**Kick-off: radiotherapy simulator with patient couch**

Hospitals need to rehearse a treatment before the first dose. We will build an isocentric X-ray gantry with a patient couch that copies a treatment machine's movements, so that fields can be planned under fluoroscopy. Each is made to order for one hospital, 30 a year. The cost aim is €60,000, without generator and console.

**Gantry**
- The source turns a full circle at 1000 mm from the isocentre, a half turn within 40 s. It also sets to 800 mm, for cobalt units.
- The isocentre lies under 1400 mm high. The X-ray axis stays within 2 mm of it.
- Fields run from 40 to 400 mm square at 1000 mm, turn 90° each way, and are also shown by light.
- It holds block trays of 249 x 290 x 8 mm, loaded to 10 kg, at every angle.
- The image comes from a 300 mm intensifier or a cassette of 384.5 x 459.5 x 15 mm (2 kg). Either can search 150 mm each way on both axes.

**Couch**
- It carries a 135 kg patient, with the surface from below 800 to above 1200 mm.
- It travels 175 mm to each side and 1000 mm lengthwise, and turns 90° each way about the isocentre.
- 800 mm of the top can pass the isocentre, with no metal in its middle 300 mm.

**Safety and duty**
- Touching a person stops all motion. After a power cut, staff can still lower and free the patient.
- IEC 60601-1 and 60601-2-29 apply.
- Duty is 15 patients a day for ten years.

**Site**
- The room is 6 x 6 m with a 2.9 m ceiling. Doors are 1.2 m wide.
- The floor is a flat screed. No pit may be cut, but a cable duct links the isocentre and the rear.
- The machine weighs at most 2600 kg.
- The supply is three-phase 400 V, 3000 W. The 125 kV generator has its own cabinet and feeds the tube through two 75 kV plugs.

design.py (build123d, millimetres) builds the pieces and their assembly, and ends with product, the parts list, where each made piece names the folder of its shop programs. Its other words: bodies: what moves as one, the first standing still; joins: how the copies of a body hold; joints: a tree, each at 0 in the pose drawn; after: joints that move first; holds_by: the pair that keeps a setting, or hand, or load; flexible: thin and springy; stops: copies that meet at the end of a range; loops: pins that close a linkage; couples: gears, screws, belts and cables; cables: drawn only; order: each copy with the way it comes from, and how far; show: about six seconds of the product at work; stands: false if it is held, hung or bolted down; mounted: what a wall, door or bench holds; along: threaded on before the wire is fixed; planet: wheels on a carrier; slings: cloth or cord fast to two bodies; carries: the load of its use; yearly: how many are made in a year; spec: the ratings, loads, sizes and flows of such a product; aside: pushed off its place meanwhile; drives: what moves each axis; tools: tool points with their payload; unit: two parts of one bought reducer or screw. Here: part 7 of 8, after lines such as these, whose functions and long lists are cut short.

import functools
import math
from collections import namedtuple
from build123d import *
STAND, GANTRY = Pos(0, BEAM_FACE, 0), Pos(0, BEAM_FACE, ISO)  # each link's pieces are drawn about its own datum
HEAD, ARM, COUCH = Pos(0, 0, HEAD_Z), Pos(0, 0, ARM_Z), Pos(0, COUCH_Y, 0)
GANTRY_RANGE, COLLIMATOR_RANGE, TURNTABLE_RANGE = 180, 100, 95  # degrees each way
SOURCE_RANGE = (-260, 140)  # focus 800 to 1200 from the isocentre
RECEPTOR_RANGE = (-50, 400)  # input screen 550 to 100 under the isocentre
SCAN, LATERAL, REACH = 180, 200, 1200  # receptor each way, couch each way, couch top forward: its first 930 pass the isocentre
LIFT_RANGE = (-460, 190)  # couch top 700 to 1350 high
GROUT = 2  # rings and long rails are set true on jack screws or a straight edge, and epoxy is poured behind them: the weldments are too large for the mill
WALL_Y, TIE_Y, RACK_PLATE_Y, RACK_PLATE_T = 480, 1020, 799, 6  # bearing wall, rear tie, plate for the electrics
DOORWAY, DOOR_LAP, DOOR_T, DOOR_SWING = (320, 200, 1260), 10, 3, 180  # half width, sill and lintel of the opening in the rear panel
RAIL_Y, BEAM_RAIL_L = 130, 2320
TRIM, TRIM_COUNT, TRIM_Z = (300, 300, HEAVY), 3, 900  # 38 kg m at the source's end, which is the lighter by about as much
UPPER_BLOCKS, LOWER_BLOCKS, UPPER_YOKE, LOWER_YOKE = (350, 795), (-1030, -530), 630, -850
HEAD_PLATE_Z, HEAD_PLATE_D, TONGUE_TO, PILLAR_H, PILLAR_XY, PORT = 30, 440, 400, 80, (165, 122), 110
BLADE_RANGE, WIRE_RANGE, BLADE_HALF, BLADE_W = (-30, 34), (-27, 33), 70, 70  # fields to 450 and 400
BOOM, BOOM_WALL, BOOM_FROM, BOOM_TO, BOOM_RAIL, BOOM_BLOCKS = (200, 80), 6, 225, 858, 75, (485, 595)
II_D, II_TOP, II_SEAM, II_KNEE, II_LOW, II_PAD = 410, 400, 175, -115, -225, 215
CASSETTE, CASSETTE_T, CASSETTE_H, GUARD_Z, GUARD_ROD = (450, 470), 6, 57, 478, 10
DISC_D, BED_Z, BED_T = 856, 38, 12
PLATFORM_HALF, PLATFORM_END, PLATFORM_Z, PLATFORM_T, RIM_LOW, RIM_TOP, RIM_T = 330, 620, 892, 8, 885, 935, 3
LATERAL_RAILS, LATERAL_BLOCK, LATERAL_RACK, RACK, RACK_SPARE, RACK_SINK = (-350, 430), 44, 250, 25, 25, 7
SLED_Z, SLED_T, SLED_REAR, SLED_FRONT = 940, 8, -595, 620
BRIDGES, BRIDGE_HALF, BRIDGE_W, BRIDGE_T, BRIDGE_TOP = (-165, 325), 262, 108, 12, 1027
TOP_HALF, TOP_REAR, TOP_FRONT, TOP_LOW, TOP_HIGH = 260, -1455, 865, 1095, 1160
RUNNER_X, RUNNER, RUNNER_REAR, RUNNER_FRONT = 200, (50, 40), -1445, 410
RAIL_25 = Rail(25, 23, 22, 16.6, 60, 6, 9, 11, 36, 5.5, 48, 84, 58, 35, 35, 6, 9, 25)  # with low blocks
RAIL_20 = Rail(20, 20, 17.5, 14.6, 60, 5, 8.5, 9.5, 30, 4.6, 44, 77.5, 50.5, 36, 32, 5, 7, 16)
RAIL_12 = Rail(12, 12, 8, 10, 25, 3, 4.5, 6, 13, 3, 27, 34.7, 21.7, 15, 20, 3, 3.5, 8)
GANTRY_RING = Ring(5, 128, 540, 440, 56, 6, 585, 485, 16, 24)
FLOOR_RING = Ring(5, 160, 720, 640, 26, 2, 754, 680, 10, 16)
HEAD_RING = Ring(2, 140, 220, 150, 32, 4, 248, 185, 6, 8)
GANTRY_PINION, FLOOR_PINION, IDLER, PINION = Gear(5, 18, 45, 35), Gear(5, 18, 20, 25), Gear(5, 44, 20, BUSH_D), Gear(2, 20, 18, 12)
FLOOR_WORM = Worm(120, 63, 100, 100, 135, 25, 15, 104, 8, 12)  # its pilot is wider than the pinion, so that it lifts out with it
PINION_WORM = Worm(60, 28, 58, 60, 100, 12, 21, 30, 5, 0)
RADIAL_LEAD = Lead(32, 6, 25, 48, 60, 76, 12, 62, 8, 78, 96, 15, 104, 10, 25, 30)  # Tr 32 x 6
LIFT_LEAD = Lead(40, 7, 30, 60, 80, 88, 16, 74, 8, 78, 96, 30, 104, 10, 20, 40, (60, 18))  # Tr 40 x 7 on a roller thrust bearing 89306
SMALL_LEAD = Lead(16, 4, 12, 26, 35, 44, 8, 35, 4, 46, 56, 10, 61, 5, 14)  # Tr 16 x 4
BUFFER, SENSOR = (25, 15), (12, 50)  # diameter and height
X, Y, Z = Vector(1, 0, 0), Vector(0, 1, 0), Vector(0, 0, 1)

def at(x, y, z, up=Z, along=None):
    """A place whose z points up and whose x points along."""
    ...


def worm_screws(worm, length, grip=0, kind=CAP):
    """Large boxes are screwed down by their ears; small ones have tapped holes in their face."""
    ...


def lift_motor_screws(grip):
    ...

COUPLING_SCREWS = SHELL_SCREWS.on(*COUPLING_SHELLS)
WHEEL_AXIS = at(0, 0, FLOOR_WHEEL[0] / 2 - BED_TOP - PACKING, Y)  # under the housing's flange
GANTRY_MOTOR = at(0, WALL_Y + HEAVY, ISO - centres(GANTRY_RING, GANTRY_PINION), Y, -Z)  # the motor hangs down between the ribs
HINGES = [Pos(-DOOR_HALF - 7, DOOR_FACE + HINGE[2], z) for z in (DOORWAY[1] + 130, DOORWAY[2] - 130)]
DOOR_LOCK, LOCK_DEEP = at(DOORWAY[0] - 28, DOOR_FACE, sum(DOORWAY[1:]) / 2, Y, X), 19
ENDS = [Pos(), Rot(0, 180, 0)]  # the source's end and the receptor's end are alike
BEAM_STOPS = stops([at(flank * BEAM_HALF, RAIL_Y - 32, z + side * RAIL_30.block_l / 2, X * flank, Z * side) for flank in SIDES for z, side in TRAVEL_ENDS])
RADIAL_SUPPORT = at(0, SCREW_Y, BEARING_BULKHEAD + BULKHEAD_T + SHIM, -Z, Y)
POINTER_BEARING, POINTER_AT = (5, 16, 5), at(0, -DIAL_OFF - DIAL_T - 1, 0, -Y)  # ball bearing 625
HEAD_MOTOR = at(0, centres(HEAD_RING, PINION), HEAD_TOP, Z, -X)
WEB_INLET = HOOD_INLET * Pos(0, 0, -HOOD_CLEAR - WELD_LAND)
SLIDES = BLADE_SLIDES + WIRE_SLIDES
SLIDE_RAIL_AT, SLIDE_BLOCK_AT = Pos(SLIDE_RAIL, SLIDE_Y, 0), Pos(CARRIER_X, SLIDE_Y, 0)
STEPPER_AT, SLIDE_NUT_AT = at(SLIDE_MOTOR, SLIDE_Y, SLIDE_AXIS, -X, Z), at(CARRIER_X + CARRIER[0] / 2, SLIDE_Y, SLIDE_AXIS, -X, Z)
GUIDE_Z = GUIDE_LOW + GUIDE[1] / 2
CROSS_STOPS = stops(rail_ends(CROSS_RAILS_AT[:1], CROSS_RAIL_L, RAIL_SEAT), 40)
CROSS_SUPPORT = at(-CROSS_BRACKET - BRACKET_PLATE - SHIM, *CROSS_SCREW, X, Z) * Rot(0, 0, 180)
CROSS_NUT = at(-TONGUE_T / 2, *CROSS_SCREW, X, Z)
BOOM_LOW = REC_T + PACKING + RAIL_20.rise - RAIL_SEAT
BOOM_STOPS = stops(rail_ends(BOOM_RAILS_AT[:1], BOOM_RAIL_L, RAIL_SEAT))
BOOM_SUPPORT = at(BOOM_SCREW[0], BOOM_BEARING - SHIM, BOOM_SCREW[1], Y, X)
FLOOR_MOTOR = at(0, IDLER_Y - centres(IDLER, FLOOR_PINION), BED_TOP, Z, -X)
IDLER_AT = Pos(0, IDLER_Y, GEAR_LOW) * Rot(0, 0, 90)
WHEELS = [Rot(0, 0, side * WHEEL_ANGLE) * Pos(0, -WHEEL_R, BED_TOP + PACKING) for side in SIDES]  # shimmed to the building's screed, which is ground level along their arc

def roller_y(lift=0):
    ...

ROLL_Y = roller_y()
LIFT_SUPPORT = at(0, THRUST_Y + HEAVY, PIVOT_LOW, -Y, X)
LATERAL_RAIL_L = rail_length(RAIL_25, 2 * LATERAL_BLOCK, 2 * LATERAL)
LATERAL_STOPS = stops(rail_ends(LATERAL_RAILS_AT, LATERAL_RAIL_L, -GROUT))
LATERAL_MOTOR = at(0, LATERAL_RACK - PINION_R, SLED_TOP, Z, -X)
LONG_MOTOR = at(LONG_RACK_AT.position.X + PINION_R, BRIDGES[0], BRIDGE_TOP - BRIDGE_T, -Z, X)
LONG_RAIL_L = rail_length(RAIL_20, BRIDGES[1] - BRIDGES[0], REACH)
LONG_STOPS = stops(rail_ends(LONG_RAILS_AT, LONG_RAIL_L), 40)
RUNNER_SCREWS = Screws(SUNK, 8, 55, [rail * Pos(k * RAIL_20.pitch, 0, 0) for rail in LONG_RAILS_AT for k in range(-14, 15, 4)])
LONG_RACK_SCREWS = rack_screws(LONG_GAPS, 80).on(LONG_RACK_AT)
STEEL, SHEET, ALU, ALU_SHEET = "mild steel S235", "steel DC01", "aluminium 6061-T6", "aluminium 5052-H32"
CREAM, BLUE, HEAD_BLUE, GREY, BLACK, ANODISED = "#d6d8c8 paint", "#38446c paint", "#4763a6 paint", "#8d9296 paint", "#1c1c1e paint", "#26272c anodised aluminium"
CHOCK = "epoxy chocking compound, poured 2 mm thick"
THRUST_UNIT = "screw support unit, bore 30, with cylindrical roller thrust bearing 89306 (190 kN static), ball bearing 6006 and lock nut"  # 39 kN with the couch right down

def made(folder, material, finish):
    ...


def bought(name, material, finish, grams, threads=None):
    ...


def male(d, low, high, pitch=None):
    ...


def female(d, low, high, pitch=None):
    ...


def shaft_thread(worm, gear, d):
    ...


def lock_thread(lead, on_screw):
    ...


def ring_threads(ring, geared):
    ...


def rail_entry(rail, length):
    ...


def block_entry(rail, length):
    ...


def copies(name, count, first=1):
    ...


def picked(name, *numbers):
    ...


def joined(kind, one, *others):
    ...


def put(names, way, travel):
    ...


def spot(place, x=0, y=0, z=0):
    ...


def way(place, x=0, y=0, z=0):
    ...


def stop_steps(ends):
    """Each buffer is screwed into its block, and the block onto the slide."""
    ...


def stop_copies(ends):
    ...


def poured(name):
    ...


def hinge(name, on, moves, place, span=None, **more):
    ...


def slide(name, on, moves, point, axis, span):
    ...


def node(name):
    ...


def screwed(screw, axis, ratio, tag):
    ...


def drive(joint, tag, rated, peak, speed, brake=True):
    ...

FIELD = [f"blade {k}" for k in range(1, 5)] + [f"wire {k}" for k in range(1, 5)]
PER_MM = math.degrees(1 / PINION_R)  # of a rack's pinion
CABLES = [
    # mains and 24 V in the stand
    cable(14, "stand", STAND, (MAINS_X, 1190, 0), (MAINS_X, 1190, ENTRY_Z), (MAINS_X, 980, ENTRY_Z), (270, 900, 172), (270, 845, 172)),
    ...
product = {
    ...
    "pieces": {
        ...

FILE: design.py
        "Turntable ring gear": bought("slim crossed-roller slewing ring 640 x 810 x 26, module 5, 160 teeth, sealed", "steel", "blackened steel", 17000, ring_threads(FLOOR_RING, True)),
        "Turntable ring race": bought("slim crossed-roller slewing ring 640 x 810 x 26, module 5, 160 teeth, sealed", "steel", "ground steel", 15500, ring_threads(FLOOR_RING, False)),
        "Levelling screw": {"bought": "ISO4026 M10x10"},
        "Turntable flag": {"bought": "ISO4762 M8x10"},
        "Bed": made("bed", STEEL, CREAM),
        "Disc rim": made("disc_rim", STEEL, "#4a4a45 paint"),
        "Pivot rib": made("pivot_rib", STEEL, CREAM),
        "Side rib": made("side_rib", STEEL, CREAM),
        "Low track": made("low_track", STEEL, CREAM),
        "Thrust wall": made("thrust_wall", STEEL, CREAM),
        "Lift motor wall": made("lift_motor_wall", STEEL, CREAM),
        "Lift motor foot": made("lift_motor_foot", STEEL, CREAM),
        "Thrust gusset": made("thrust_gusset", STEEL, CREAM),
        "Switch lug": made("switch_lug", STEEL, CREAM),
        "Skirt lug": made("skirt_lug", STEEL, CREAM),
        "Turntable motor": bought("helical worm gear motor size 63, 400 V 200 W, 1:315, 120 N m, with spring brake 24 V and absolute encoder", "aluminium", "#7f8a94 paint", 11000),
        "Turntable motor shaft": bought("helical worm gear motor size 63, 400 V 200 W, 1:315, 120 N m, with spring brake 24 V and absolute encoder", "steel", "ground steel", 930, [shaft_thread(FLOOR_WORM, FLOOR_PINION, 8)]),
        "Turntable pinion": made("turntable_pinion", "alloy steel 42CrMo4", "blackened steel"),
        "Turntable pinion washer": bought("shaft end washer 8.4 x 36 x 3", "steel", "zinc steel", 22),
        "Turntable pinion screw": {"bought": "ISO7380 M8x20"},
        "Idler washer": bought("bronze thrust washer 25 x 42 x 2.8", "bronze", "bronze", 21),
        "Idler": made("idler", "alloy steel 42CrMo4", "blackened steel"),
        "Idler bush": bought("flanged bush 25 x 32 x 20, solid high-strength bronze with graphite plugs", "bronze", "bronze", 60),
        "Idler stud": made("idler_stud", "steel C45", "steel"),
        "Idler screw washer": bought("shaft end washer 10.5 x 34 x 5", "steel", "zinc steel", 32),
        "Turntable switch": bought("inductive limit switch M12, 2 mm range, 24 V, normally closed", "brass", "nickel", 25, [male(12, 0, SENSOR[1] - 8, 1)]),
        "Floor roller housing": bought("heavy-duty floor roller in a flanged housing, polyurethane wheel 80 x 60, ball-bearing, 450 kg", "steel", "zinc steel", 1100),
        "Floor roller": bought("heavy-duty floor roller in a flanged housing, polyurethane wheel 80 x 60, ball-bearing, 450 kg", "steel", "#8a4a1c plastic", 1200),
        "Floor roller screw": {"bought": "ISO4762 M8x16"},
        "Roller shim": made("roller_shim", SHEET, "steel"),
        "Frame earth screw": {"bought": "ISO4762 M6x12"},
        "Bed bolt": {"bought": "ISO10642 M10x30"},
        "Bed jack screw": {"bought": "ISO4026 M8x12"},
        "Bed grout": bought(CHOCK, "epoxy resin", "grey plastic", 260),
        "Grout dam": bought("self-adhesive closed-cell foam tape 4 x 3, laid as two rings and a stop", "foam", "black rubber", 8),
        "Bed hatch": made("bed_hatch", STEEL, CREAM),
        "Hatch lug": made("hatch_lug", STEEL, CREAM),
        "Disc mat": made("disc_mat", "rubber", "#b4b8aa rubber"),
        "Lift support": bought(THRUST_UNIT, "steel", "blackened steel", 2000),
        "Lift support race": bought(THRUST_UNIT, "steel", "ground steel", 660, [lock_thread(LIFT_LEAD, False)]),
        "Lift support screw": {"bought": "ISO4762 M10x50"},
        "Lift motor": bought("planetary gear motor 400 V 750 W, 1:64, 137 N m, keyed shaft 22, with spring brake 24 V, hand release and multi-turn encoder", "aluminium", "#7f8a94 paint", 11000, lift_motor_screws(0).threads(0, 18)),
        "Lift motor shaft": bought("planetary gear motor 400 V 750 W, 1:64, 137 N m, keyed shaft 22, with spring brake 24 V, hand release and multi-turn encoder", "steel", "ground steel", 750),
        "Lift motor screw": {"bought": "ISO10642 M8x30"},
        "Lift switch": bought("inductive limit switch M12, 2 mm range, 24 V, normally closed", "brass", "nickel", 25, [male(12, 0, SENSOR[1] - 8, 1)]),
        "Crosshead": made("crosshead", "steel C45", "blackened steel"),
        "Crosshead shoe": made("crosshead_shoe", STEEL, "blackened steel"),
        "Lift screw": bought("trapezoidal lead screw Tr 40 x 7 with machined ends, key, bronze nut and safety nut, for the lift axis", "steel", "ground steel", 3400, [lock_thread(LIFT_LEAD, True)]),
        "Lift nut": bought("trapezoidal lead screw Tr 40 x 7 with machined ends, key, bronze nut and safety nut, for the lift axis", "bronze", "bronze", 1475),
        "Lift safety nut": bought("trapezoidal lead screw Tr 40 x 7 with machined ends, key, bronze nut and safety nut, for the lift axis", "bronze", "bronze", 1580),
        "Lift coupling": bought("drop-out jaw coupling size 28, 65 x 70, 160 N m, split hubs with keyed bores 22", "steel", "blackened steel", 900, COUPLING_SCREWS.threads(10, 27)),
        "Coupling shell": bought("clamping half shell for a split coupling hub size 28, bore 22", "steel", "blackened steel", 230),
        "Lift nut screw": {"bought": "ISO4762 M8x70"},
        "Link": made("link", "structural steel S355", GREY),
        "Inner tie": made("inner_tie", STEEL, GREY),
        "Outer tie": made("outer_tie", STEEL, GREY),
        "Link bush": bought("flanged bush 25 x 32 x 20, solid high-strength bronze with graphite plugs", "bronze", "bronze", 60),
        "Axle": made("axle", "alloy steel 42CrMo4", "steel"),
        "Middle bush": bought("flanged bush 40 x 50 x 20, solid high-strength bronze with graphite plugs", "bronze", "bronze", 130),
        "Middle axle": made("middle_axle", "alloy steel 42CrMo4", "steel"),
        "Side shim": bought("bronze shim ring 25 x 39, from a set of 0.2 to 1", "bronze", "bronze", 3),
        "Middle shim": bought("bronze shim ring 40 x 57, from a set of 0.2 to 1", "bronze", "bronze", 5),
        "Low roller": bought("yoke track roller NATR 25, 25 x 52 x 25, sealed", "bearing steel", "ground steel", 280),
        "Stub axle": made("stub_axle", "alloy steel 42CrMo4", "steel"),
        "High roller": bought("yoke track roller NATR 25, 25 x 52 x 25, sealed", "bearing steel", "ground steel", 280),
        "High track": made("high_track", STEEL, GREY),
        "Roller spacer": made("roller_spacer", STEEL, "zinc steel"),
        "Head lug": made("head_lug", STEEL, GREY),
        "Lug bush": bought("flanged bush 25 x 32 x 20, solid high-strength bronze with graphite plugs", "bronze", "bronze", 60),
        "Axle washer": bought("large washer ISO 7093 M10", "steel", "zinc steel", 12),
        "Middle washer": bought("shaft end washer 10.5 x 50 x 2.5", "steel", "zinc steel", 37),
        "Axle screw": {"bought": "ISO7380 M10x20"},
        "Neck cover": made("neck_cover", "ABS", CREAM),
        "Neck tread": made("neck_tread", STEEL, GREY),
        "Neck screw": {"bought": "ISO7380 M5x20"},
        "Skirt right": made("skirt_right", SHEET, CREAM),
        "Skirt left": made("skirt_left", SHEET, CREAM),
        "Skirt screw": {"bought": "ISO7380 M6x10"},
        "Skirt plate": made("skirt_plate", ALU_SHEET, "#a39c8c anodised aluminium"),
        "Ledge": made("ledge", STEEL, CREAM),
        "Ledge screw": {"bought": "ISO10642 M4x12"},
        "Lower bellows": bought("lift table bellows 656 x 1200, 10 folds, PVC-coated fabric on wire stiffeners", "fabric", "#2b2b2c rubber", 3500),
        "Upper bellows": bought("lift table bellows 656 x 1200, 6 folds, PVC-coated fabric on wire stiffeners", "fabric", "#2b2b2c rubber", 2500),
        "Bellows frame": made("bellows_frame", STEEL, BLACK),
        "Platform": made("platform", STEEL, CREAM),
        "Platform rim": made("platform_rim", STEEL, CREAM),
        "Large grommet": bought("rubber grommet for a 40 mm hole, 40 x 32, 8 mm panel", "rubber", "black rubber", 9),
        "Lateral rail": rail_entry(RAIL_25, LATERAL_RAIL_L),
        "Lateral block": block_entry(RAIL_25, LATERAL_RAIL_L),
        "Lateral rack": made("lateral_rack", "steel C45", "blackened steel"),
        "Rear bridge": made("rear_bridge", STEEL, GREY),
        "Front bridge": made("front_bridge", STEEL, GREY),
        "Sled": made("sled", STEEL, GREY),
        "Sled rib": made("sled_rib", STEEL, GREY),
        "Cross rib": made("cross_rib", STEEL, GREY),
        "Lateral motor": bought("worm gear motor 24 V 60 W, 1:210, 9 N m, with float clutch, brake, and absolute multi-turn encoder on the output shaft", "aluminium", "#7f8a94 paint", 1400, worm_screws(PINION_WORM, 0).threads(0, 12)),
        "Lateral motor shaft": bought("worm gear motor 24 V 60 W, 1:210, 9 N m, with float clutch, brake, and absolute multi-turn encoder on the output shaft", "steel", "ground steel", 237, [shaft_thread(PINION_WORM, PINION, 5)]),
        "Countersunk screw M5x16": {"bought": "ISO10642 M5x16"},
        "Lateral pinion": made("pinion", "alloy steel 42CrMo4", "blackened steel"),
        "Top motor": bought("worm gear motor 24 V 60 W, 1:210, 9 N m, with float clutch, brake, and absolute multi-turn encoder on the output shaft", "aluminium", "#7f8a94 paint", 1400, worm_screws(PINION_WORM, 0).threads(0, 12)),
        "Top motor shaft": bought("worm gear motor 24 V 60 W, 1:210, 9 N m, with float clutch, brake, and absolute multi-turn encoder on the output shaft", "steel", "ground steel", 237, [shaft_thread(PINION_WORM, PINION, 5)]),
        "Top motor screw": {"bought": "ISO10642 M5x20"},
        "Top pinion": made("pinion", "alloy steel 42CrMo4", "blackened steel"),
        "Pinion guard": made("pinion_guard", SHEET, GREY),
        "Sled cover": made("sled_cover", SHEET, BLUE),
        "Sled pan": made("sled_pan", ALU_SHEET, ANODISED),
        "Lateral grout": bought(CHOCK, "epoxy resin", "grey plastic", 40),
        "Lateral shim": made("lateral_shim", SHEET, "steel"),
        "Pinion guard screw": {"bought": "ISO4762 M4x10"},
        "Socket screw M6x16": {"bought": "ISO4762 M6x16"},
        "Runner": made("runner", ALU, CREAM),
        "Couch top": bought("carbon sandwich couch top 2320 x 520 x 65, with threaded inserts", "carbon fibre", "#3a3c3e paint", 14000, RUNNER_SCREWS.threads(RUNNER[1], 58) + LONG_RACK_SCREWS.threads(RACK + RUNNER[1], 83)),
        "Runner screw": {"bought": "ISO10642 M8x55"},
        "Top rail": rail_entry(RAIL_20, LONG_RAIL_L),
        "Top block": block_entry(RAIL_20, LONG_RAIL_L),
        "Spine": made("spine", ALU, "aluminium"),
        "Top rack": made("top_rack", "steel C45", "steel"),
        "Top rack screw": {"bought": "ISO10642 M6x80"},
        "End cap": made("end_cap", ALU, BLUE),
        "Cowl right": made("cowl_right", SHEET, BLUE),
        "Bar spacer": bought("spacer sleeve 6.4 x 16 x 12", "steel", "blackened steel", 15),
        "Side bar": made("side_bar", ALU, "#d2cfb4 anodised aluminium"),
        "Side bar screw": {"bought": "ISO10642 M6x30"},
        "Side bar nut": {"bought": "ISO4032 M6"},
        "Keypad": bought("membrane keypad 24 V, 21 keys with enable key, self-adhesive", "PC", "#b9ccb0 plastic", 110),
        "Keypad bezel": made("keypad_bezel", "ABS", BLUE),
        "Bar keeper": made("bar_keeper", STEEL, BLUE),
        "Cowl grommet": bought("rubber grommet for an 8 mm hole, 8 x 5, 2 mm panel", "rubber", "black rubber", 1),
        "Cowl left": made("cowl_left", SHEET, BLUE),
        **{f"{hand} safety edge": bought(f"safety edge 24 V, normally closed, on its aluminium carrier, 10 x 12 x 1215, {hand.lower()} hand", "aluminium", "black rubber", 230) for hand in ("Left", "Right")},
        "Cowl screw": {"bought": "ISO7380 M4x12"},
        "Cowl rear": made("cowl_rear", SHEET, BLUE),
        "Cowl front": made("cowl_front", SHEET, BLUE),
        "Stop button": bought("emergency stop button 22 mm, 40 mm head, twist release, 2 NC", "PA6", "red plastic", 56, [male(22, -13, 0, 1.5)]),
        "Lowering button": bought("guarded push button 22 mm, hold to run, 2 NO", "PA6", "yellow plastic", 40, [male(22, -13, 0, 1.5)]),
        "Notch safety edge": bought("hollow safety edge 24 V, normally closed, self-adhesive, 21 x 12, mitred to a U of 500 x 88", "rubber", "#38446c rubber", 110),
        "Button nut": bought("panel nut M22 x 1.5", "PA6", "black plastic", 2, [female(22, 0, 5, 1.5)]),
    },
    "bodies": {
        "stand": [],
        "door": ["Door-1", *copies("Door leaf", 2), *copies("Countersunk screw M4x16", 4, 9), *copies("Clinch nut", 4, 29), "Door lock-1", "Button nut-6"],
        "door lock": ["Door lock insert-1", "Door lock cam-1", "Button screw M5x12-26"],
        "beam": [
            "Gantry ring gear-1", "Beam-1", *copies("Motor bulkhead", 2), *copies("Bearing bulkhead", 2), "Hub plate-1", "Hub drum-1", "Hub flange-1", *copies("Beam rail", 2),
            *copies("Socket screw M8x25", 58), *stop_copies(BEAM_STOPS), *copies("Beam switch", 4), *copies("Switch nut", 4), "Earth tag-2", "Beam earth screw-1", "Source motor-1",
            *copies("Socket screw M8x25", 4, 79), "Radial shim-1", "Source support-1", "Receptor motor-1", *copies("Socket screw M8x25", 4, 83), "Radial shim-2", "Receptor support-1",
            *copies("Socket screw M10x30", 8, 5), *copies("Screw guard", 2), *copies("Clinch nut", 2, 1), *copies("Button screw M5x12", 8), "Cable entry-1", "Sheet grommet-1", "Terminal box-1",
            *copies("Socket screw M4x8", 2), *copies("Beam end", 2), *copies("Countersunk screw M5x16", 8, 25), *copies("Beam lid", 2), *copies("Trim weight", TRIM_COUNT), *copies("Trim bolt", 4), *copies("Trim nut", 4),
            *copies("Countersunk screw M5x16", 20, 5), *copies("Scale", 2), *copies("Countersunk screw M4x10", 4), "Dial spacer-1", "Dial-1", *copies("Dial screw", 4), "Pointer spacer-1", "Pointer bearing inner-1",
            "Socket screw M5x12-1", *copies("Socket screw M16x50", 24, 25), *copies("Jack screw", 3, 4), "Hub grout-1", *copies("Rail bed", 2), *copies("Entry screw", 4),
        ],
        "gantry pinion": ["Gantry motor shaft-1", "Gantry pinion-1", "Gantry pinion washer-1", "Socket screw M10x25-1"],
        "source arm": [
            *copies("Source block", 4), "Yoke plate-1", *copies("Source cheek", 2), "Source nut-1", *copies("Radial nut screw", 4), "Source saddle-1", "Saddle arch-1", "Saddle brow-1",
            *copies("Radial block screw", 16), *copies("Countersunk screw M10x30", 4), "Arm belly-1", "Arm side right-1", "Arm web-1", "Head plate-1", "Arm side left-1", "Arm flange-1",
            *copies("Root bolt", 8), "Collimator motor-1", *copies("Collimator motor screw", 4), "Collimator ring race-1", *copies("Head bolt", 8), "Mirror frame-1", *copies("Socket screw M4x12", 2),
            "Mirror-1", "Field lamp-1", *copies("Socket screw M4x8", 2, 37), "Terminal box-2", *copies("Socket screw M4x8", 2, 3), *copies("Head pillar", 4), "Drum-1", "Rating plate-1", "Sheet grommet-2",
            "X-ray tube-1", *copies("Tube cap", 2), *copies("Tube cap screw", 6), "Tube plate-1", *copies("Port screw", 4), "Tube plate grommet-1", *copies("Socket screw M8x25", 4, 59),
            *copies("Cover screw", 4), "Arm hood-1", *copies("Hood cheek", 2), *copies("Clinch nut", 4, 3), *copies("Sheet grommet", 2, 3), *copies("Countersunk screw M4x16", 4),
            *copies("Block shim", 4), "Source safety nut-1", "Head doubler-1", *copies("Root shim", 2), "Earth tag-4", "Frame earth screw-2", *copies("Hatch screw", 4), "Port lead-1",
            *copies("Arm rib", 2), "Large grommet-3", "Socket screw M8x25-87",
            *copies("Tube plate washer", 4),
        ],

        "receptor saddle": [
            *copies("Receptor block", 4), "Yoke plate-2", *copies("Receptor cheek", 2), "Receptor nut-1", *copies("Radial nut screw", 4, 5), "Receptor saddle-1", "Cross plate-1",
            "Cross motor bracket-1", "Cross bearing bracket-1", *copies("Radial block screw", 16, 17), *copies("Receptor yoke screw", 4), "Saddle grommet-1", *copies("Cross rail", 2),
            *copies("Socket screw M5x16", 20, 17), *stop_copies(CROSS_STOPS), "Cross terminal box-1", *copies("Socket screw M4x8", 2, 5), "Cross motor-1", *copies("Socket screw M5x16", 4, 147), "Small shim-1",
            "Cross support-1", *copies("Socket screw M5x16", 4, 155), "Blind-1", *copies("Cover screw", 4, 5), *copies("Box post", 4), "Box cover-1", *copies("Box cover screw", 4),
            *copies("Block shim", 4, 5), "Receptor safety nut-1", *copies("Cross safety edge", 2),
            "Cable trough-1", *copies("Socket screw M4x8", 4, 45), "Chain end-1", *copies("Countersunk screw M4x10", 2, 5), *copies("Clinch nut", 2, 23),
        ],
        "source screw": ["Source motor shaft-1", "Source screw-1", "Radial end washer-1", "Radial end screw-1", "Source support race-1"],
        "receptor screw": ["Receptor motor shaft-1", "Receptor screw-1", "Radial end washer-2", "Radial end screw-2", "Receptor support race-1"],
        "pointer": ["Pointer-1", "Pointer bearing outer-1"],
        "collimator pinion": ["Collimator motor shaft-1", "Collimator pinion-1", "Pinion washer-1", "Button screw M5x12-21"],
        "collimator": [
            "Roof-1", "Collimator ring gear-1", *copies("Countersunk screw M6x20", 8), *copies("Field rail", 8), *copies("Socket screw M3x8", 32), *copies("Stepper bracket", 8), *copies("Socket screw M3x6", 16, 5),
            *copies("Stepper", 8), *copies("Socket screw M3x6", 32, 21), *copies("Collimator post", 4), "Deck-1", "Stepper driver-1", *copies("Socket screw M4x8", 2, 33), "Collimator ring-1",
            "Hand ring-1", *copies("Hand post", 4), *copies("Socket screw M6x16", 4, 21), *copies("Deck screw", 4), "Crosshair window-1", *copies("Button screw M4x8", 4), "Distance projector-1",
            *copies("Socket screw M4x8", 2, 35), *copies("Tray bracket", 2), *copies("Socket screw M5x12", 4, 2), "Field readout-1", "Lead diaphragm-1", "Lead lining-1", "Cross wires-1",
            *copies("Field stop screw", 10), *copies("Head switch", 4), *copies("Lead grommet", 4, 5), "Cable drum-1", *copies("Tray guide", 2), *copies("Tray guide screw", 8), *copies("Tray plunger", 2),
            *copies("Head safety edge", 2),
        ],
        "blade 1": ["Field block-1", "Stepper nut-1", "Low carrier-1", *copies("Socket screw M3x8", 2, 33), "Blade-1", "Blade lead-1", *copies("Low carrier screw", 4, 1)],
        "blade 2": ["Field block-2", "Stepper nut-2", "High carrier-1", *copies("Socket screw M3x8", 2, 35), "Blade-2", "Blade lead-2", *copies("High carrier screw", 4, 1)],
        "blade 3": ["Field block-3", "Stepper nut-3", "Low carrier-2", *copies("Socket screw M3x8", 2, 37), "Blade-3", "Blade lead-3", *copies("Low carrier screw", 4, 5)],
        "blade 4": ["Field block-4", "Stepper nut-4", "High carrier-2", *copies("Socket screw M3x8", 2, 39), "Blade-4", "Blade lead-4", *copies("High carrier screw", 4, 5)],
        "wire 1": ["Field block-5", "Stepper nut-5", "Low carrier-3", *copies("Socket screw M3x8", 2, 41), "Wire bow-1", "Field wire-1", *copies("Low carrier screw", 4, 9)],
        "wire 2": ["Field block-6", "Stepper nut-6", "High carrier-3", *copies("Socket screw M3x8", 2, 43), "Wire bow-2", "Field wire-2", *copies("High carrier screw", 4, 9)],
        "wire 3": ["Field block-7", "Stepper nut-7", "Low carrier-4", *copies("Socket screw M3x8", 2, 45), "Wire bow-3", "Field wire-3", *copies("Low carrier screw", 4, 13)],
        "wire 4": ["Field block-8", "Stepper nut-8", "High carrier-4", *copies("Socket screw M3x8", 2, 47), "Wire bow-4", "Field wire-4", *copies("High carrier screw", 4, 13)],
        "blade 1 screw": ["Stepper screw-1"],
        "blade 2 screw": ["Stepper screw-2"],
        "blade 3 screw": ["Stepper screw-3"],
        "blade 4 screw": ["Stepper screw-4"],
        "wire 1 screw": ["Stepper screw-5"],
        "wire 2 screw": ["Stepper screw-6"],
        "wire 3 screw": ["Stepper screw-7"],
        "wire 4 screw": ["Stepper screw-8"],
        "receptor arm": [
            *copies("Cross block", 4), "Cross carriage-1", *copies("Tongue", 2), "Cross lug-1", *copies("Socket screw M5x16", 16, 115), "Cross nut-1", *copies("Small nut screw", 4), "Arm floor-1",
            *copies("Arm wall", 2), "Root plate-1", "Boom motor bracket-1", "Boom bearing bracket-1", "Boom motor-1", *copies("Socket screw M5x16", 4, 151), *copies("Boom block", 4),
            *copies("Socket screw M5x16", 16), "Small shim-2", "Boom support-1", *copies("Socket screw M5x16", 4, 159), *copies("Socket screw M6x25", 8), "Arm lid-1", *copies("Cover screw", 8, 9), "Arm tray-1",
            *copies("Cover screw", 6, 17), *copies("Arm cover", 2), *copies("Button screw M4x8", 10, 25),
            "Chain lug-1", "Chain end-2", *copies("Countersunk screw M4x10", 2, 7), *copies("Boom shim", 4),
        ],
        "cross screw": ["Cross motor shaft-1", "Cross screw-1", "Small end washer-1", "Button screw M5x12-24", "Cross support race-1"],
        "boom screw": ["Boom motor shaft-1", "Boom screw-1", "Small end washer-2", "Button screw M5x12-25", "Boom support race-1"],
        "receptor": [
            "Boom-1", "Boom plate-1", "Boom lug-1", "Boom grommet-1", *copies("Boom rail", 2), *copies("Socket screw M5x16", 18, 37), *stop_copies(BOOM_STOPS), "Boom nut-1", *copies("Small nut screw", 4, 5),
            "Image intensifier-1", *copies("Socket screw M8x25", 4, 63), "Touch guard-1", *copies("Guard post", 4), *copies("Guard switch", 4), "Cassette plate-1", *copies("Socket screw M6x16", 4, 17),
            *copies("Lead grommet", 4), *copies("Countersunk screw M6x20", 4, 9), "Cassette tray-1", *copies("Grid post", 4), "Grid-1", *copies("Grid guide", 2), "Cassette cover-1",
            *copies("Grid guide screw", 4), "Tray plunger-3", "Foot guard-1",
        ],
        "turntable": [
            "Turntable ring race-1", "Bed-1", "Disc rim-1", *copies("Pivot rib", 2), *copies("Side rib", 2), *copies("Low track", 2), "Thrust wall-1", "Lift motor wall-1", *copies("Thrust gusset", 2),
            "Switch lug-1", *copies("Skirt lug", 6), "Turntable motor-1", *copies("Socket screw M8x25", 4, 67), "Idler washer-1", "Idler stud-1", "Idler screw washer-1", "Socket screw M10x25-2",
            "Turntable switch-1", "Switch nut-5", *copies("Floor roller housing", 2), *copies("Floor roller screw", 8), "Earth tag-3", "Frame earth screw-1", *copies("Bed bolt", 16), "Disc mat-1",
            "Lift support-1", *copies("Lift support screw", 4), "Lift motor-1", *copies("Lift motor screw", 4), *copies("Lift switch", 2), *copies("Switch nut", 2, 6), "Terminal box-3",
            *copies("Socket screw M4x8", 2, 7), "Neck cover-1", *copies("Neck screw", 4), "Skirt right-1", "Skirt left-1", *copies("Skirt screw", 6), "Ledge-1", *copies("Ledge screw", 6),
            "Lower bellows-1", *copies("Roller shim", 4), *copies("Bed jack screw", 3), "Bed grout-1", "Neck tread-1", "Skirt plate-1",
            "Grout dam-1", "Bed hatch-1", *copies("Hatch lug", 4), *copies("Countersunk screw M6x20", 4, 13), *copies("Lift motor foot", 2), *copies("Socket screw M8x25", 4, 75),
            "Lateral rail-3", "Lateral grout-3", *copies("Socket screw M6x25", 10, 32),
        ],
        "turntable pinion": ["Turntable motor shaft-1", "Turntable pinion-1", "Turntable pinion washer-1", "Turntable pinion screw-1"],
        "idler": ["Idler-1", "Idler bush-1"],
        "floor roller 1": ["Floor roller-1"],
        "floor roller 2": ["Floor roller-2"],
        "lift screw": ["Lift support race-1", "Lift motor shaft-1", "Lift screw-1", "Lift coupling-1", *copies("Coupling shell", 2), *copies("Socket screw M8x25", 4, 71)],
        "crosshead": [
            "Crosshead-1", "Lift nut-1", "Lift safety nut-1", *copies("Lift nut screw", 4), *copies("Low roller", 2), *copies("Stub axle", 2), *copies("Axle washer", 2, 11), *copies("Axle screw", 2, 11),
            *copies("Crosshead shoe", 2), *copies("Lateral block", 2, 5), *copies("Lateral shim", 2, 5), *copies("Socket screw M6x25", 8, 42), *copies("Jack screw", 2, 7),
        ],
        "scissor A": [
            *copies("Link", 2, 1), "Outer tie-1", *copies("Link bush", 4, 1), *copies("Middle bush", 2, 1), *copies("Axle", 2, 1), *copies("Axle washer", 4), *copies("Axle screw", 4, 1),
            *copies("Side shim", 4, 1), "Middle axle-1", *copies("Middle washer", 2, 1), *copies("Axle screw", 2, 13), *copies("Middle shim", 2, 1),
        ],
        "scissor B": [*copies("Link", 2, 3), "Inner tie-1", *copies("Link bush", 4, 5), *copies("Middle bush", 2, 3)],
        "scissor C": [*copies("Link", 2, 5), *copies("Inner tie", 2, 2), *copies("Link bush", 4, 9), *copies("Middle bush", 2, 5)],
        "scissor D": [
            *copies("Link", 2, 7), "Outer tie-2", *copies("Link bush", 4, 13), *copies("Middle bush", 2, 7), *copies("Axle", 2, 3), *copies("High roller", 2), "Roller spacer-1",
            *copies("Axle washer", 4, 5), *copies("Axle screw", 4, 5), *copies("Side shim", 2, 5), "Middle axle-2", *copies("Middle washer", 2, 3), *copies("Axle screw", 2, 15), *copies("Middle shim", 2, 3),
        ],
        "platform": [
            "Axle-5", *copies("High track", 2), *copies("Head lug", 2), *copies("Lug bush", 2), *copies("Axle washer", 2, 9), *copies("Axle screw", 2, 9), *copies("Side shim", 2, 7), "Upper bellows-1", "Bellows frame-1",
            "Platform-1", *copies("Platform rim", 2), "Large grommet-1", *copies("Lateral rail", 2), *copies("Socket screw M6x25", 20, 9), *stop_copies(LATERAL_STOPS), "Lateral rack-1",
            *copies("Socket screw M6x25", 3, 29), *copies("Socket screw M10x25", 8, 3), *copies("Socket screw M4x12", 6, 3),
            *copies("Lateral grout", 2),
        ],
        "carriage": [
            *copies("Lateral block", 4), "Rear bridge-1", "Front bridge-1", "Sled-1", *copies("Sled rib", 2), *copies("Cross rib", 2), "Sled cover-1", *copies("Button screw M4x8", 4, 5), "Lateral motor-1", *copies("Countersunk screw M5x16", 4),
            "Top motor-1", *copies("Top motor screw", 4), "Pinion guard-1", *copies("Pinion guard screw", 2), "Large grommet-2", "Terminal box-4", *copies("Socket screw M4x8", 2, 9),
            *copies("Socket screw M6x16", 16), *copies("Top block", 4), *copies("Socket screw M5x16", 16, 131), "Cowl right-1", *copies("Bar spacer", 4), *copies("Side bar", 2), *copies("Side bar screw", 4),
            *copies("Side bar nut", 4), *copies("Keypad", 2), "Cowl left-1", *copies("Cowl screw", 6), "Cowl rear-1", "Cowl front-1", *copies("Stop button", 2), *copies("Button nut", 2),
            *copies("Cover screw", 8, 23), *copies("Keypad bezel", 2), *copies("Bar keeper", 2), *copies("Cowl grommet", 2), "Left safety edge-1", "Right safety edge-1",
            *copies("Lateral shim", 4), *copies("Sled pan", 2), *copies("Countersunk screw M4x10", 10, 9), *copies("Notch safety edge", 2), "Lowering button-1", "Button nut-5",
        ],
        "lateral pinion": ["Lateral motor shaft-1", "Lateral pinion-1", "Pinion washer-2", "Button screw M5x12-22"],
        "top pinion": ["Top motor shaft-1", "Top pinion-1", "Pinion washer-3", "Button screw M5x12-23"],
        "top": [
            *copies("Runner", 2), "Couch top-1", *copies("Runner screw", 16), *copies("Top rail", 2), *copies("Socket screw M5x16", 60, 55), *stop_copies(LONG_STOPS), "Spine-1", "Top rack-1",
            *copies("Top rack screw", 5), "End cap-1", *copies("Cap screw", 2, 5),
        ],
    },
    "joins": [
        # Welds are MIG fillets, stitched on thin sheet. The pointer's bearing lies in retaining compound, and the field wires are soldered by their brass tabs.
        # Screws in shafts, axles and rings, and all screws on the gantry, are set with thread-locking compound.
        *joined("weld", "Stand base-1", "Bearing wall-1", "Stand wall-1", "Stand wall-2"), *joined("weld", "Bearing wall-1", "Stand wall-1", "Stand wall-2"),
        *joined("weld", "Stand wall-1", "Stand tie-1", "Rack plate-1"), *joined("weld", "Stand wall-2", "Stand tie-1", "Rack plate-1"),
        *joined("weld", "Beam-1", "Motor bulkhead-1", "Motor bulkhead-2", "Bearing bulkhead-1", "Bearing bulkhead-2", "Hub plate-1"), *joined("weld", "Hub plate-1", "Hub drum-1"),
        *joined("weld", "Hub drum-1", "Hub flange-1"), *joined("weld", "Yoke plate-1", "Source cheek-1", "Source cheek-2"),
        *joined("weld", "Yoke plate-2", "Receptor cheek-1", "Receptor cheek-2"), *joined("weld", "Source saddle-1", "Saddle arch-1", "Saddle brow-1"),
        *joined("weld", "Arm belly-1", "Arm side right-1", "Arm side left-1", "Arm flange-1"), *joined("weld", "Arm side right-1", "Head plate-1", "Arm flange-1"),
        *joined("weld", "Arm web-1", "Arm rib-1", "Arm rib-2"), *joined("weld", "Head plate-1", "Arm side left-1"), *joined("weld", "Arm side left-1", "Arm flange-1"),
        *joined("weld", "Arm hood-1", "Hood cheek-1", "Hood cheek-2"), *joined("weld", "Receptor saddle-1", "Cross plate-1"),
        *joined("weld", "Cross plate-1", "Cross motor bracket-1", "Cross bearing bracket-1"), *joined("weld", "Cross carriage-1", "Tongue-1", "Tongue-2", "Cross lug-1", "Chain lug-1"),
        *joined("weld", "Arm floor-1", "Arm wall-1", "Arm wall-2", "Root plate-1", "Boom motor bracket-1", "Boom bearing bracket-1"), *joined("weld", "Arm wall-1", "Root plate-1"),
        *joined("weld", "Arm wall-2", "Root plate-1"), *joined("weld", "Boom-1", "Boom plate-1", "Boom lug-1"),
        *joined("weld", "Bed-1", "Disc rim-1", "Pivot rib-1", "Pivot rib-2", "Side rib-1", "Side rib-2", "Low track-1", "Low track-2", "Thrust wall-1", "Thrust gusset-1", "Thrust gusset-2", "Switch lug-1", "Skirt lug-1", "Skirt lug-2", "Skirt lug-3", "Skirt lug-4", "Skirt lug-5", "Skirt lug-6"),
        *joined("weld", "Thrust wall-1", "Thrust gusset-1", "Thrust gusset-2"), *joined("weld", "Lift motor wall-1", *copies("Lift motor foot", 2)),
        *joined("weld", "Platform-1", "Platform rim-1", "Platform rim-2"), *joined("weld", "Platform rim-1", "Platform rim-2"),
        *joined("weld", "Sled-1", "Rear bridge-1", "Front bridge-1", "Sled rib-1", "Sled rib-2", "Cross rib-1", "Cross rib-2"), *joined("weld", "Rear bridge-1", "Sled rib-1", "Sled rib-2"),
        *joined("weld", "Front bridge-1", "Sled rib-1", "Sled rib-2"), *joined("weld", "Sled rib-1", "Cross rib-1", "Cross rib-2"), *joined("weld", "Sled rib-2", "Cross rib-1", "Cross rib-2"),
        *joined("press", "Screw guard-1", "Clinch nut-1", "Clinch nut-2"), *joined("glue", "Pointer-1", "Pointer bearing outer-1"), *joined("glue", "Blade-1", "Blade lead-1"),
        *joined("solder", "Wire bow-1", "Field wire-1"), *joined("glue", "Blade-2", "Blade lead-2"), *joined("solder", "Wire bow-2", "Field wire-2"), *joined("glue", "Blade-3", "Blade lead-3"),
        *joined("solder", "Wire bow-3", "Field wire-3"), *joined("glue", "Blade-4", "Blade lead-4"), *joined("solder", "Wire bow-4", "Field wire-4"),
        *joined("weld", "Hand ring-1", "Hand post-1", "Hand post-2", "Hand post-3", "Hand post-4"), *joined("glue", "Collimator ring-1", "Field readout-1"),
        *joined("glue", "Mirror frame-1", "Mirror-1"), *joined("press", "Hood cheek-1", "Clinch nut-3", "Clinch nut-4"),
        *joined("press", "Hood cheek-2", "Clinch nut-5", "Clinch nut-6"), *joined("weld", "Touch guard-1", "Guard post-1", "Guard post-2", "Guard post-3", "Guard post-4"),
        *joined("press", "Stand side-1", "Clinch nut-7", "Clinch nut-8", "Clinch nut-9", "Clinch nut-10", "Clinch nut-19", "Clinch nut-20", "Clinch nut-21", "Clinch nut-22"),
        *joined("press", "Stand side-2", "Clinch nut-11", "Clinch nut-12", "Clinch nut-13", "Clinch nut-14", "Clinch nut-15", "Clinch nut-16", "Clinch nut-17", "Clinch nut-18"),
        *joined("press", "Idler-1", "Idler bush-1"), *joined("rests", "Disc mat-1", "Bed-1", "Bed hatch-1"),
        *joined("weld", "Inner tie-1", "Link-3", "Link-4"),
        *joined("weld", "Crosshead-1", *copies("Crosshead shoe", 2)), *joined("glue", "Bed-1", "Lateral grout-3"),
        *joined("weld", "Outer tie-1", "Link-1", "Link-2"), *joined("weld", "Inner tie-2", "Link-5", "Link-6"), *joined("weld", "Outer tie-2", "Link-7", "Link-8"),
        *joined("press", "Head lug-1", "Lug bush-1"), *joined("press", "Head lug-2", "Lug bush-2"), *joined("glue", "Ledge-1", "Lower bellows-1"), *joined("sew", "Lower bellows-1", "Upper bellows-1"),
        *joined("glue", "Upper bellows-1", "Bellows frame-1"), *joined("glue", "Cowl right-1", "Keypad-1", "Keypad bezel-1"),
        *joined("glue", "Cowl left-1", "Keypad-2", "Keypad bezel-2"), *joined("weld", "Cowl right-1", "Bar keeper-1"), *joined("weld", "Cowl left-1", "Bar keeper-2"),
        *[join for k in range(1, 9) for join in joined("press", f"Link-{k}", *copies("Link bush", 2, 2 * k - 1), f"Middle bush-{k}")],
        *joined("weld", "Head doubler-1", "Head plate-1", "Arm side right-1", "Arm side left-1", "Arm belly-1"), *joined("glue", "Bearing wall-1", "Wall grout-1"),
        *joined("glue", "Hub flange-1", "Hub grout-1"), *joined("glue", "Bed-1", "Bed grout-1"), *joined("glue", "Beam-1", "Rail bed-1", "Rail bed-2"), *joined("glue", "X-ray tube-1", "Port lead-1"),
        *joined("glue", "Roof-1", "Lead diaphragm-1"), *joined("glue", "Collimator ring-1", "Lead lining-1"), *joined("glue", "Crosshair window-1", "Cross wires-1"),
        *joined("glue", "Tray guide-1", "Head safety edge-1"), *joined("glue", "Tray guide-2", "Head safety edge-2"), *joined("glue", "Blind-1", "Cross safety edge-1", "Cross safety edge-2"),
        *joined("glue", "Skirt left-1", "Skirt plate-1"),
        *[join for rib in copies("Wall rib", 2) for join in joined("weld", rib, "Stand base-1", "Bearing wall-1")],
        *[join for rib in copies("Arm rib", 2) for join in joined("weld", rib, "Arm belly-1", "Arm flange-1", "Head plate-1")],
        *joined("glue", "Base grout-1", "Stand base-1", *copies("Jack pad", 4)), *joined("glue", "Platform-1", *copies("Lateral grout", 2)),
        *joined("press", "Cable trough-1", *copies("Clinch nut", 2, 23)), *joined("press", "Rear panel-1", *copies("Clinch nut", 4, 25)), *joined("press", "Door-1", *copies("Clinch nut", 4, 29)),
        *joined("glue", "Roof-1", "Cable drum-1"), *joined("glue", "Image intensifier-1", "Foot guard-1"), *joined("glue", "Turntable ring race-1", "Grout dam-1"),
        *joined("weld", "Bed-1", *copies("Hatch lug", 4)), *joined("weld", "Inner tie-3", "Link-5", "Link-6"),
        *joined("glue", "Cowl rear-1", "Notch safety edge-1"), *joined("glue", "Cowl front-1", "Notch safety edge-2"),
        *joined("clamp", "Coupling shell-1", "Lift screw-1"), *joined("clamp", "Coupling shell-2", "Lift motor shaft-1"),
    ],
    "joints": [
        hinge("gantry", "stand", "beam", GANTRY * at(0, WALL_Y - GROUT - GANTRY_RING.high / 2, 0, Y), GANTRY_RANGE),
        slide("source", "beam", "source arm", spot(GANTRY, 0, RAIL_Y, UPPER_YOKE), Z, SOURCE_RANGE),
        hinge("collimator", "source arm", "collimator", HEAD * Pos(0, 0, HEAD_PLATE_Z / 2), COLLIMATOR_RANGE),
        slide("receptor lift", "beam", "receptor saddle", spot(GANTRY, 0, RAIL_Y, LOWER_YOKE), Z, RECEPTOR_RANGE),
        slide("receptor across", "receptor saddle", "receptor arm", spot(GANTRY * CROSS_NUT), X, (-SCAN, SCAN)),
        slide("receptor along", "receptor arm", "receptor", spot(ARM, 0, sum(BOOM_BLOCKS) / 2, BOOM_LOW), Y, (-SCAN, SCAN)),
        hinge("turntable", "stand", "turntable", Pos(0, 0, BED_Z - GROUT - FLOOR_RING.high / 2), TURNTABLE_RANGE),
        slide("couch lift", "turntable", "platform", spot(COUCH, z=PLATFORM_Z), Z, LIFT_RANGE),
        slide("couch across", "platform", "carriage", spot(COUCH, z=SLED_Z), X, (-LATERAL, LATERAL)),
        slide("couch along", "carriage", "top", spot(COUCH, 0, sum(BRIDGES) / 2, BRIDGE_TOP), Y, (0, REACH)),
        *[slide(name, "collimator", name, spot(HEAD * s * SLIDE_BLOCK_AT, z=RAIL_12.high), way(s, x=1), BLADE_RANGE if k < 4 else WIRE_RANGE) for k, (name, s) in enumerate(zip(FIELD, SLIDES))],
        *[hinge(f"{name} screw", "collimator", f"{name} screw", HEAD * s * STEPPER_AT) for name, s in zip(FIELD, SLIDES)],
        hinge("pointer", "beam", "pointer", GANTRY * POINTER_AT * at(0, 0, POINTER_BEARING[2] / 2, -Z)),
        hinge("gantry pinion", "stand", "gantry pinion", STAND * GANTRY_MOTOR),
        hinge("source screw", "beam", "source screw", GANTRY * RADIAL_SUPPORT),
        hinge("receptor screw", "beam", "receptor screw", GANTRY * ENDS[1] * RADIAL_SUPPORT),
        hinge("collimator pinion", "source arm", "collimator pinion", HEAD * HEAD_MOTOR),
        hinge("cross screw", "receptor saddle", "cross screw", GANTRY * CROSS_SUPPORT),
        hinge("boom screw", "receptor arm", "boom screw", ARM * BOOM_SUPPORT),
        hinge("idler", "turntable", "idler", IDLER_AT * Pos(0, 0, IDLER.wide / 2)),
        hinge("turntable pinion", "turntable", "turntable pinion", FLOOR_MOTOR),
        *[hinge(f"floor roller {k}", "turntable", f"floor roller {k}", place * WHEEL_AXIS) for k, place in enumerate(WHEELS, 1)],
        slide("crosshead", "turntable", "crosshead", spot(node("crosshead")), Y, [roller_y(lift) - ROLL_Y for lift in LIFT_RANGE]),
        hinge("lift screw", "turntable", "lift screw", COUCH * LIFT_SUPPORT),
        hinge("scissor A", "turntable", "scissor A", node("foot")),
        hinge("scissor B", "scissor A", "scissor B", node("lower cross")),
        hinge("scissor C", "scissor A", "scissor C", node("rear knee")),
        hinge("scissor D", "scissor B", "scissor D", node("front knee")),
        hinge("lateral pinion", "carriage", "lateral pinion", COUCH * LATERAL_MOTOR),
        hinge("top pinion", "carriage", "top pinion", COUCH * LONG_MOTOR),
        {**hinge("door", "stand", "door", STAND * HINGES[0]), "range": [0, DOOR_SWING], "after": {"door lock": 90}},
        {**hinge("door lock", "door", "door lock", STAND * DOOR_LOCK), "range": [0, 90], "holds_by": ["Door lock-1", "Door lock insert-1"]},
    ],
    "stops": [{"joint": "door", "at": 0, "between": ["Door-1", "Rear panel-1"]}, {"joint": "door", "at": DOOR_SWING, "between": ["Door leaf-1", "Frame leaf-1"]}],
    "loops": [
        {"between": ["scissor B", "crosshead"], "at": spot(node("crosshead")), "axis": list(X)},
        {"between": ["scissor C", "scissor D"], "at": spot(node("upper cross")), "axis": list(X)},
        {"between": ["scissor C", "platform"], "at": spot(node("head")), "axis": list(X)},
        {"between": ["platform", "scissor D"], "at": spot(node("slider")), "axis": list(X), "type": "slot", "along": list(Y)},
    ],
    "couples": [
        {"follows": "gantry pinion", "drive": "gantry", "ratio": -GANTRY_RING.teeth / GANTRY_PINION.teeth, "between": ["Gantry pinion-1", "Gantry ring gear-1"]},
        {"follows": "collimator pinion", "drive": "collimator", "ratio": -HEAD_RING.teeth / PINION.teeth, "between": ["Collimator pinion-1", "Collimator ring gear-1"]},
        {"follows": "idler", "drive": "turntable", "ratio": FLOOR_RING.teeth / IDLER.teeth, "between": ["Idler-1", "Turntable ring gear-1"], "planet": True},
        {"follows": "turntable pinion", "drive": "idler", "ratio": -IDLER.teeth / FLOOR_PINION.teeth, "between": ["Turntable pinion-1", "Idler-1"]},
        {"follows": "lateral pinion", "drive": "couch across", "ratio": PER_MM, "between": ["Lateral pinion-1", "Lateral rack-1"]},
        {"follows": "top pinion", "drive": "couch along", "ratio": PER_MM, "between": ["Top pinion-1", "Top rack-1"]},
        screwed("source screw", "source", 360 / RADIAL_LEAD.pitch, "Source"),
        screwed("receptor screw", "receptor lift", -360 / RADIAL_LEAD.pitch, "Receptor"),
        screwed("cross screw", "receptor across", -360 / SMALL_LEAD.pitch, "Cross"),
        screwed("boom screw", "receptor along", -360 / SMALL_LEAD.pitch, "Boom"),
        screwed("lift screw", "crosshead", 360 / LIFT_LEAD.pitch, "Lift"),
        *[{"follows": f"{name} screw", "drive": name, "ratio": 180, "between": [f"Stepper screw-{k + 1}", f"Stepper nut-{k + 1}"], "unit": True} for k, name in enumerate(FIELD)],
    ],
    "drives": [
        drive("gantry", "Gantry", 2500, 4000, 5.6),  # 590 N m at 6.7 rpm, then 128 : 18
        drive("source", "Source", 4000, 7000, 14),  # 20 N m at 140 rpm on a lead of 6
        drive("collimator", "Collimator", 30, 50, 6, False),  # its worm locks itself
        drive("receptor lift", "Receptor", 4000, 7000, 14),
        drive("receptor across", "Cross", 1300, 2000, 20),  # 2.4 N m at 300 rpm on a lead of 4
        drive("receptor along", "Boom", 1300, 2000, 20),
        drive("turntable", "Turntable", 400, 900, 3),
        drive("couch lift", "Lift", 4400, 6000, 12),  # 137 N m at 47 rpm gives 45 kN in the screw: 4400 N right down, 12 mm/s right up
        drive("couch across", "Lateral", 300, 420, 30),
        drive("couch along", "Top", 300, 420, 30),
        *[{"joint": name, "by": [f"Stepper-{k + 1}", f"Stepper screw-{k + 1}"], "rated": 30, "peak": 100, "speed": 15 if k < 4 else 10} for k, name in enumerate(FIELD)],
    ],
    "tools": [
        {"on": "Couch top-1", "at": spot(COUCH, 0, (TOP_REAR + TOP_FRONT) / 2, TOP_HIGH), "payload_kg": 135},
        {"on": "Tray guide-1", "at": spot(HEAD, z=GUIDE_Z), "payload_kg": 10},
        {"on": "Cassette tray-1", "at": spot(ARM, z=II_TOP + CASSETTE_T), "payload_kg": 2},
    ],
    "slings": [["Lower bellows-1", "turntable", "platform"], ["Upper bellows-1", "platform", "turntable"]],
    "cables": CABLES,
    "order": [
        {"put": ["Stand base-1"]}, put(["Bearing wall-1"], (0, 0, 1), 100), put(copies("Wall rib", 2), (0, 1, 0), 100),
        put(["Stand wall-1"], (1, 0, 0), 100), put(["Stand wall-2"], (-1, 0, 0), 100), put(["Stand tie-1"], (0, 1, 0), 200),
        put(["Rack plate-1"], (0, 1, 0), 400),
        put(copies("Stand jack screw", 4), (0, 0, 1), 40), put(copies("Jack pad", 2), (1, 0, 0), 200), put(copies("Jack pad", 2, 3), (-1, 0, 0), 200),
        put(copies("Jack screw", 3), (0, 1, 0), 27), put(["Gantry ring gear-1", "Gantry ring race-1"], (0, -1, 0), 200), put(copies("Socket screw M16x50", 24), (0, 1, 0), 70), poured("Wall grout-1"),
        put(["Gantry motor-1", "Gantry motor shaft-1"], (0, 1, 0), 100),
        put(copies("Socket screw M10x30", 4), (0, 1, 0), 190), put(["Gantry pinion-1"], (0, -1, 0), 60), put(["Gantry pinion washer-1"], (0, -1, 0), 20), put(["Socket screw M10x25-1"], (0, -1, 0), 27),
        put(["Circuit protector-1"], (0, 1, 0), 300), put(copies("Servo drive", 5), (0, 1, 0), 300), put(["Motion controller-1"], (0, 1, 0), 300),
        put(["Power supply-1"], (0, 1, 0), 300), put(["Contactor-1"], (0, 1, 0), 300), put(["Circuit breaker-1"], (0, 1, 0), 300), put(["Mains terminals-1"], (0, 1, 0), 300),
        put(copies("Socket screw M4x8", 22, 11), (0, 1, 0), 10), put(["Earth tag-1"], (0, 1, 0), 300), put(["Earth screw-1"], (0, 1, 0), 10), put(["Duct socket-1"], (0, 0, 1), 60),
        put(["Rescue unit-1"], (0, 1, 0), 300), put(copies("Socket screw M4x8", 2, 43), (0, 1, 0), 10),
        put(copies("Socket screw M4x8", 2, 39), (0, 0, 1), 10), put(copies("Board post", 4), (0, 1, 0), 30), put(["Interlock board-1"], (0, 1, 0), 300), put(copies("Socket screw M3x6", 4), (0, 1, 0), 8),
        {"group": "beam", "steps": [
            {"put": ["Beam-1"]}, put(copies("Motor bulkhead", 2), (0, 1, 0), 300), put(copies("Bearing bulkhead", 2), (0, 1, 0), 300), put(["Hub plate-1"], (0, 1, 0), 50),
            put(["Hub drum-1"], (0, 1, 0), 50), put(["Hub flange-1"], (0, 1, 0), 50), put(copies("Jack screw", 3, 4), (0, -1, 0), 27), put(["Beam rail-1"], (1, 0, 0), 100), put(["Beam rail-2"], (-1, 0, 0), 100),
            put(copies("Socket screw M8x25", 29), (1, 0, 0), 27), put(copies("Socket screw M8x25", 29, 30), (-1, 0, 0), 27), poured("Rail bed-1"), poured("Rail bed-2"), put(picked("Source block", 1, 3), (0, 0, 1), 900),
            put(picked("Source block", 2, 4), (0, 0, 1), 500), put(picked("Receptor block", 2, 4), (0, 0, -1), 750), put(picked("Receptor block", 1, 3), (0, 0, -1), 250),
            *stop_steps(BEAM_STOPS), put(copies("Beam switch", 4), (-1, 0, 0), 60), put(copies("Switch nut", 4), (-1, 0, 0), 45), put(["Earth tag-2"], (0, 1, 0), 30),
            put(["Beam earth screw-1"], (0, 1, 0), 12), {"put": ["Source motor-1", "Source motor shaft-1"], "path": [[0, 0, -50], [0, 450, 0]]}, put(copies("Socket screw M8x25", 4, 79), (0, 0, 1), 200),
            {"group": "source yoke", "steps": [
                {"put": ["Yoke plate-1"]}, put(copies("Source cheek", 2), (0, 0, 1), 80),
            ]},
            put(["@source yoke"], (0, 1, 0), 420), put(["Source screw-1", "Source nut-1", "Source safety nut-1"], (0, 0, 1), 1150), {"put": ["Radial end washer-1"], "path": [[0, 0, -33], [0, 450, 0]]},
            {"put": ["Radial end screw-1"], "path": [[0, 0, -22], [0, 450, 0]]}, put(copies("Radial nut screw", 4), (0, 0, 1), 62), put(["Radial shim-1"], (0, 0, 1), 150),
            put(["Source support-1", "Source support race-1"], (0, 0, 1), 150), {"put": ["Receptor motor-1", "Receptor motor shaft-1"], "path": [[0, 0, 50], [0, 450, 0]]},
            put(copies("Socket screw M8x25", 4, 83), (0, 0, -1), 200),
            {"group": "receptor yoke", "steps": [
                {"put": ["Yoke plate-2"]}, put(copies("Receptor cheek", 2), (0, 0, 1), 80),
            ]},
            put(["@receptor yoke"], (0, 1, 0), 420), put(["Receptor screw-1", "Receptor nut-1", "Receptor safety nut-1"], (0, 0, -1), 1150), {"put": ["Radial end washer-2"], "path": [[0, 0, 33], [0, 450, 0]]},
            {"put": ["Radial end screw-2"], "path": [[0, 0, 22], [0, 450, 0]]}, put(copies("Radial nut screw", 4, 5), (0, 0, -1), 62), put(["Radial shim-2"], (0, 0, -1), 150),
            put(["Receptor support-1", "Receptor support race-1"], (0, 0, -1), 150), put(copies("Socket screw M10x30", 4, 5), (0, 0, 1), 32), put(copies("Socket screw M10x30", 4, 9), (0, 0, -1), 32),
            {"group": "upper guard", "steps": [
                {"put": ["Screw guard-1"]}, put(copies("Clinch nut", 2, 1), (0, -1, 0), 10),
            ]},
            {"put": ["@upper guard"], "path": [[0, 3, 0], [0, 0, 1100]]}, put(["Screw guard-2"], (0, 0, -1), 1100), put(copies("Button screw M5x12", 8), (0, 1, 0), 14),
            put(["Cable entry-1"], (0, -1, 0), 30), put(copies("Entry screw", 4), (0, -1, 0), 22),
            put(["Sheet grommet-1"], (0, 1, 0), 20), put(["Terminal box-1"], (0, 1, 0), 150), put(copies("Socket screw M4x8", 2), (0, 1, 0), 10),
            put(["Beam end-1"], (0, 0, 1), 50), put(["Beam end-2"], (0, 0, -1), 50), put(copies("Countersunk screw M5x16", 4, 25), (0, 0, 1), 18), put(copies("Countersunk screw M5x16", 4, 29), (0, 0, -1), 18),
            {"group": "weighted lid", "steps": [
                {"put": ["Beam lid-1"]}, *[put([weight], (0, -1, 0), 30) for weight in copies("Trim weight", TRIM_COUNT)],
                put(copies("Trim bolt", 4), (0, 1, 0), 82), put(copies("Trim nut", 4), (0, -1, 0), 30),
            ]},
            {"put": ["@weighted lid"], "path": [[0, 105, 0], [0, 0, 1000]]}, {"put": ["Beam lid-2"], "path": [[0, 20, 0], [0, 0, -1000]]}, put(copies("Countersunk screw M5x16", 20, 5), (0, 1, 0), 18),
            put(copies("Scale", 2), (0, -1, 0), 200), put(copies("Countersunk screw M4x10", 4), (0, -1, 0), 12), put(["Dial spacer-1"], (0, -1, 0), 50), put(["Dial-1"], (0, -1, 0), 50),
            put(copies("Dial screw", 4), (0, -1, 0), 27), put(["Pointer spacer-1"], (0, -1, 0), 30),
            {"group": "pointer", "steps": [
                {"put": ["Pointer-1"]}, put(["Pointer bearing inner-1", "Pointer bearing outer-1"], (0, -1, 0), 20),
            ]},
            put(["@pointer"], (0, -1, 0), 50), put(["Socket screw M5x12-1"], (0, -1, 0), 14),
        ]},
        put(["@beam"], (0, -1, 0), 300), {"put": picked("Socket screw M16x50", 25, 26, 27, 28, 29, 30, 43, 44, 45, 46, 47, 48), "path": [[0, -52, 0], [600, 0, 0]]},
        {"put": copies("Socket screw M16x50", 12, 31), "path": [[0, -52, 0], [-600, 0, 0]]}, poured("Hub grout-1"),
        {"group": "source saddle", "steps": [
            {"put": ["Source saddle-1"]}, put(["Saddle arch-1"], (0, 1, 0), 400), put(["Saddle brow-1"], (0, 1, 0), 400),
        ]},
        put(["@source saddle"], (0, -1, 0), 400), put(copies("Block shim", 4), (0, 1, 0), 140), put(copies("Radial block screw", 8), (1, 0, 0), 22), put(copies("Radial block screw", 8, 9), (-1, 0, 0), 22),
        put(copies("Countersunk screw M10x30", 4), (0, -1, 0), 32),
        {"group": "source arm", "steps": [
            {"put": ["Arm belly-1"]}, put(["Arm side right-1"], (1, 0, 0), 50), put(["Head doubler-1"], (0, 0, 1), 50), put(["Head plate-1"], (-1, 0, 0), 450),
            put(["Arm side left-1"], (-1, 0, 0), 50), put(["Arm flange-1"], (0, 1, 0), 50),
            put(copies("Arm rib", 2), (0, 0, 1), 400), put(["Arm web-1"], (0, 0, 1), 100),
        ]},
        put(copies("Root shim", 2), (0, -1, 0), 20), put(["@source arm"], (0, -1, 0), 100), put(["Large grommet-3"], way(WEB_INLET, z=1), 20),
        put(copies("Root bolt", 8), (0, -1, 0), 37), put(["Collimator motor-1", "Collimator motor shaft-1"], (0, 0, 1), 100),
        put(copies("Collimator motor screw", 4), (0, 0, -1), 32), put(["Collimator pinion-1"], (0, 0, -1), 60), put(["Pinion washer-1"], (0, 0, -1), 20),
        put(["Button screw M5x12-21"], (0, 0, -1), 14), put(["Socket screw M8x25-87"], (0, 0, -1), 27),
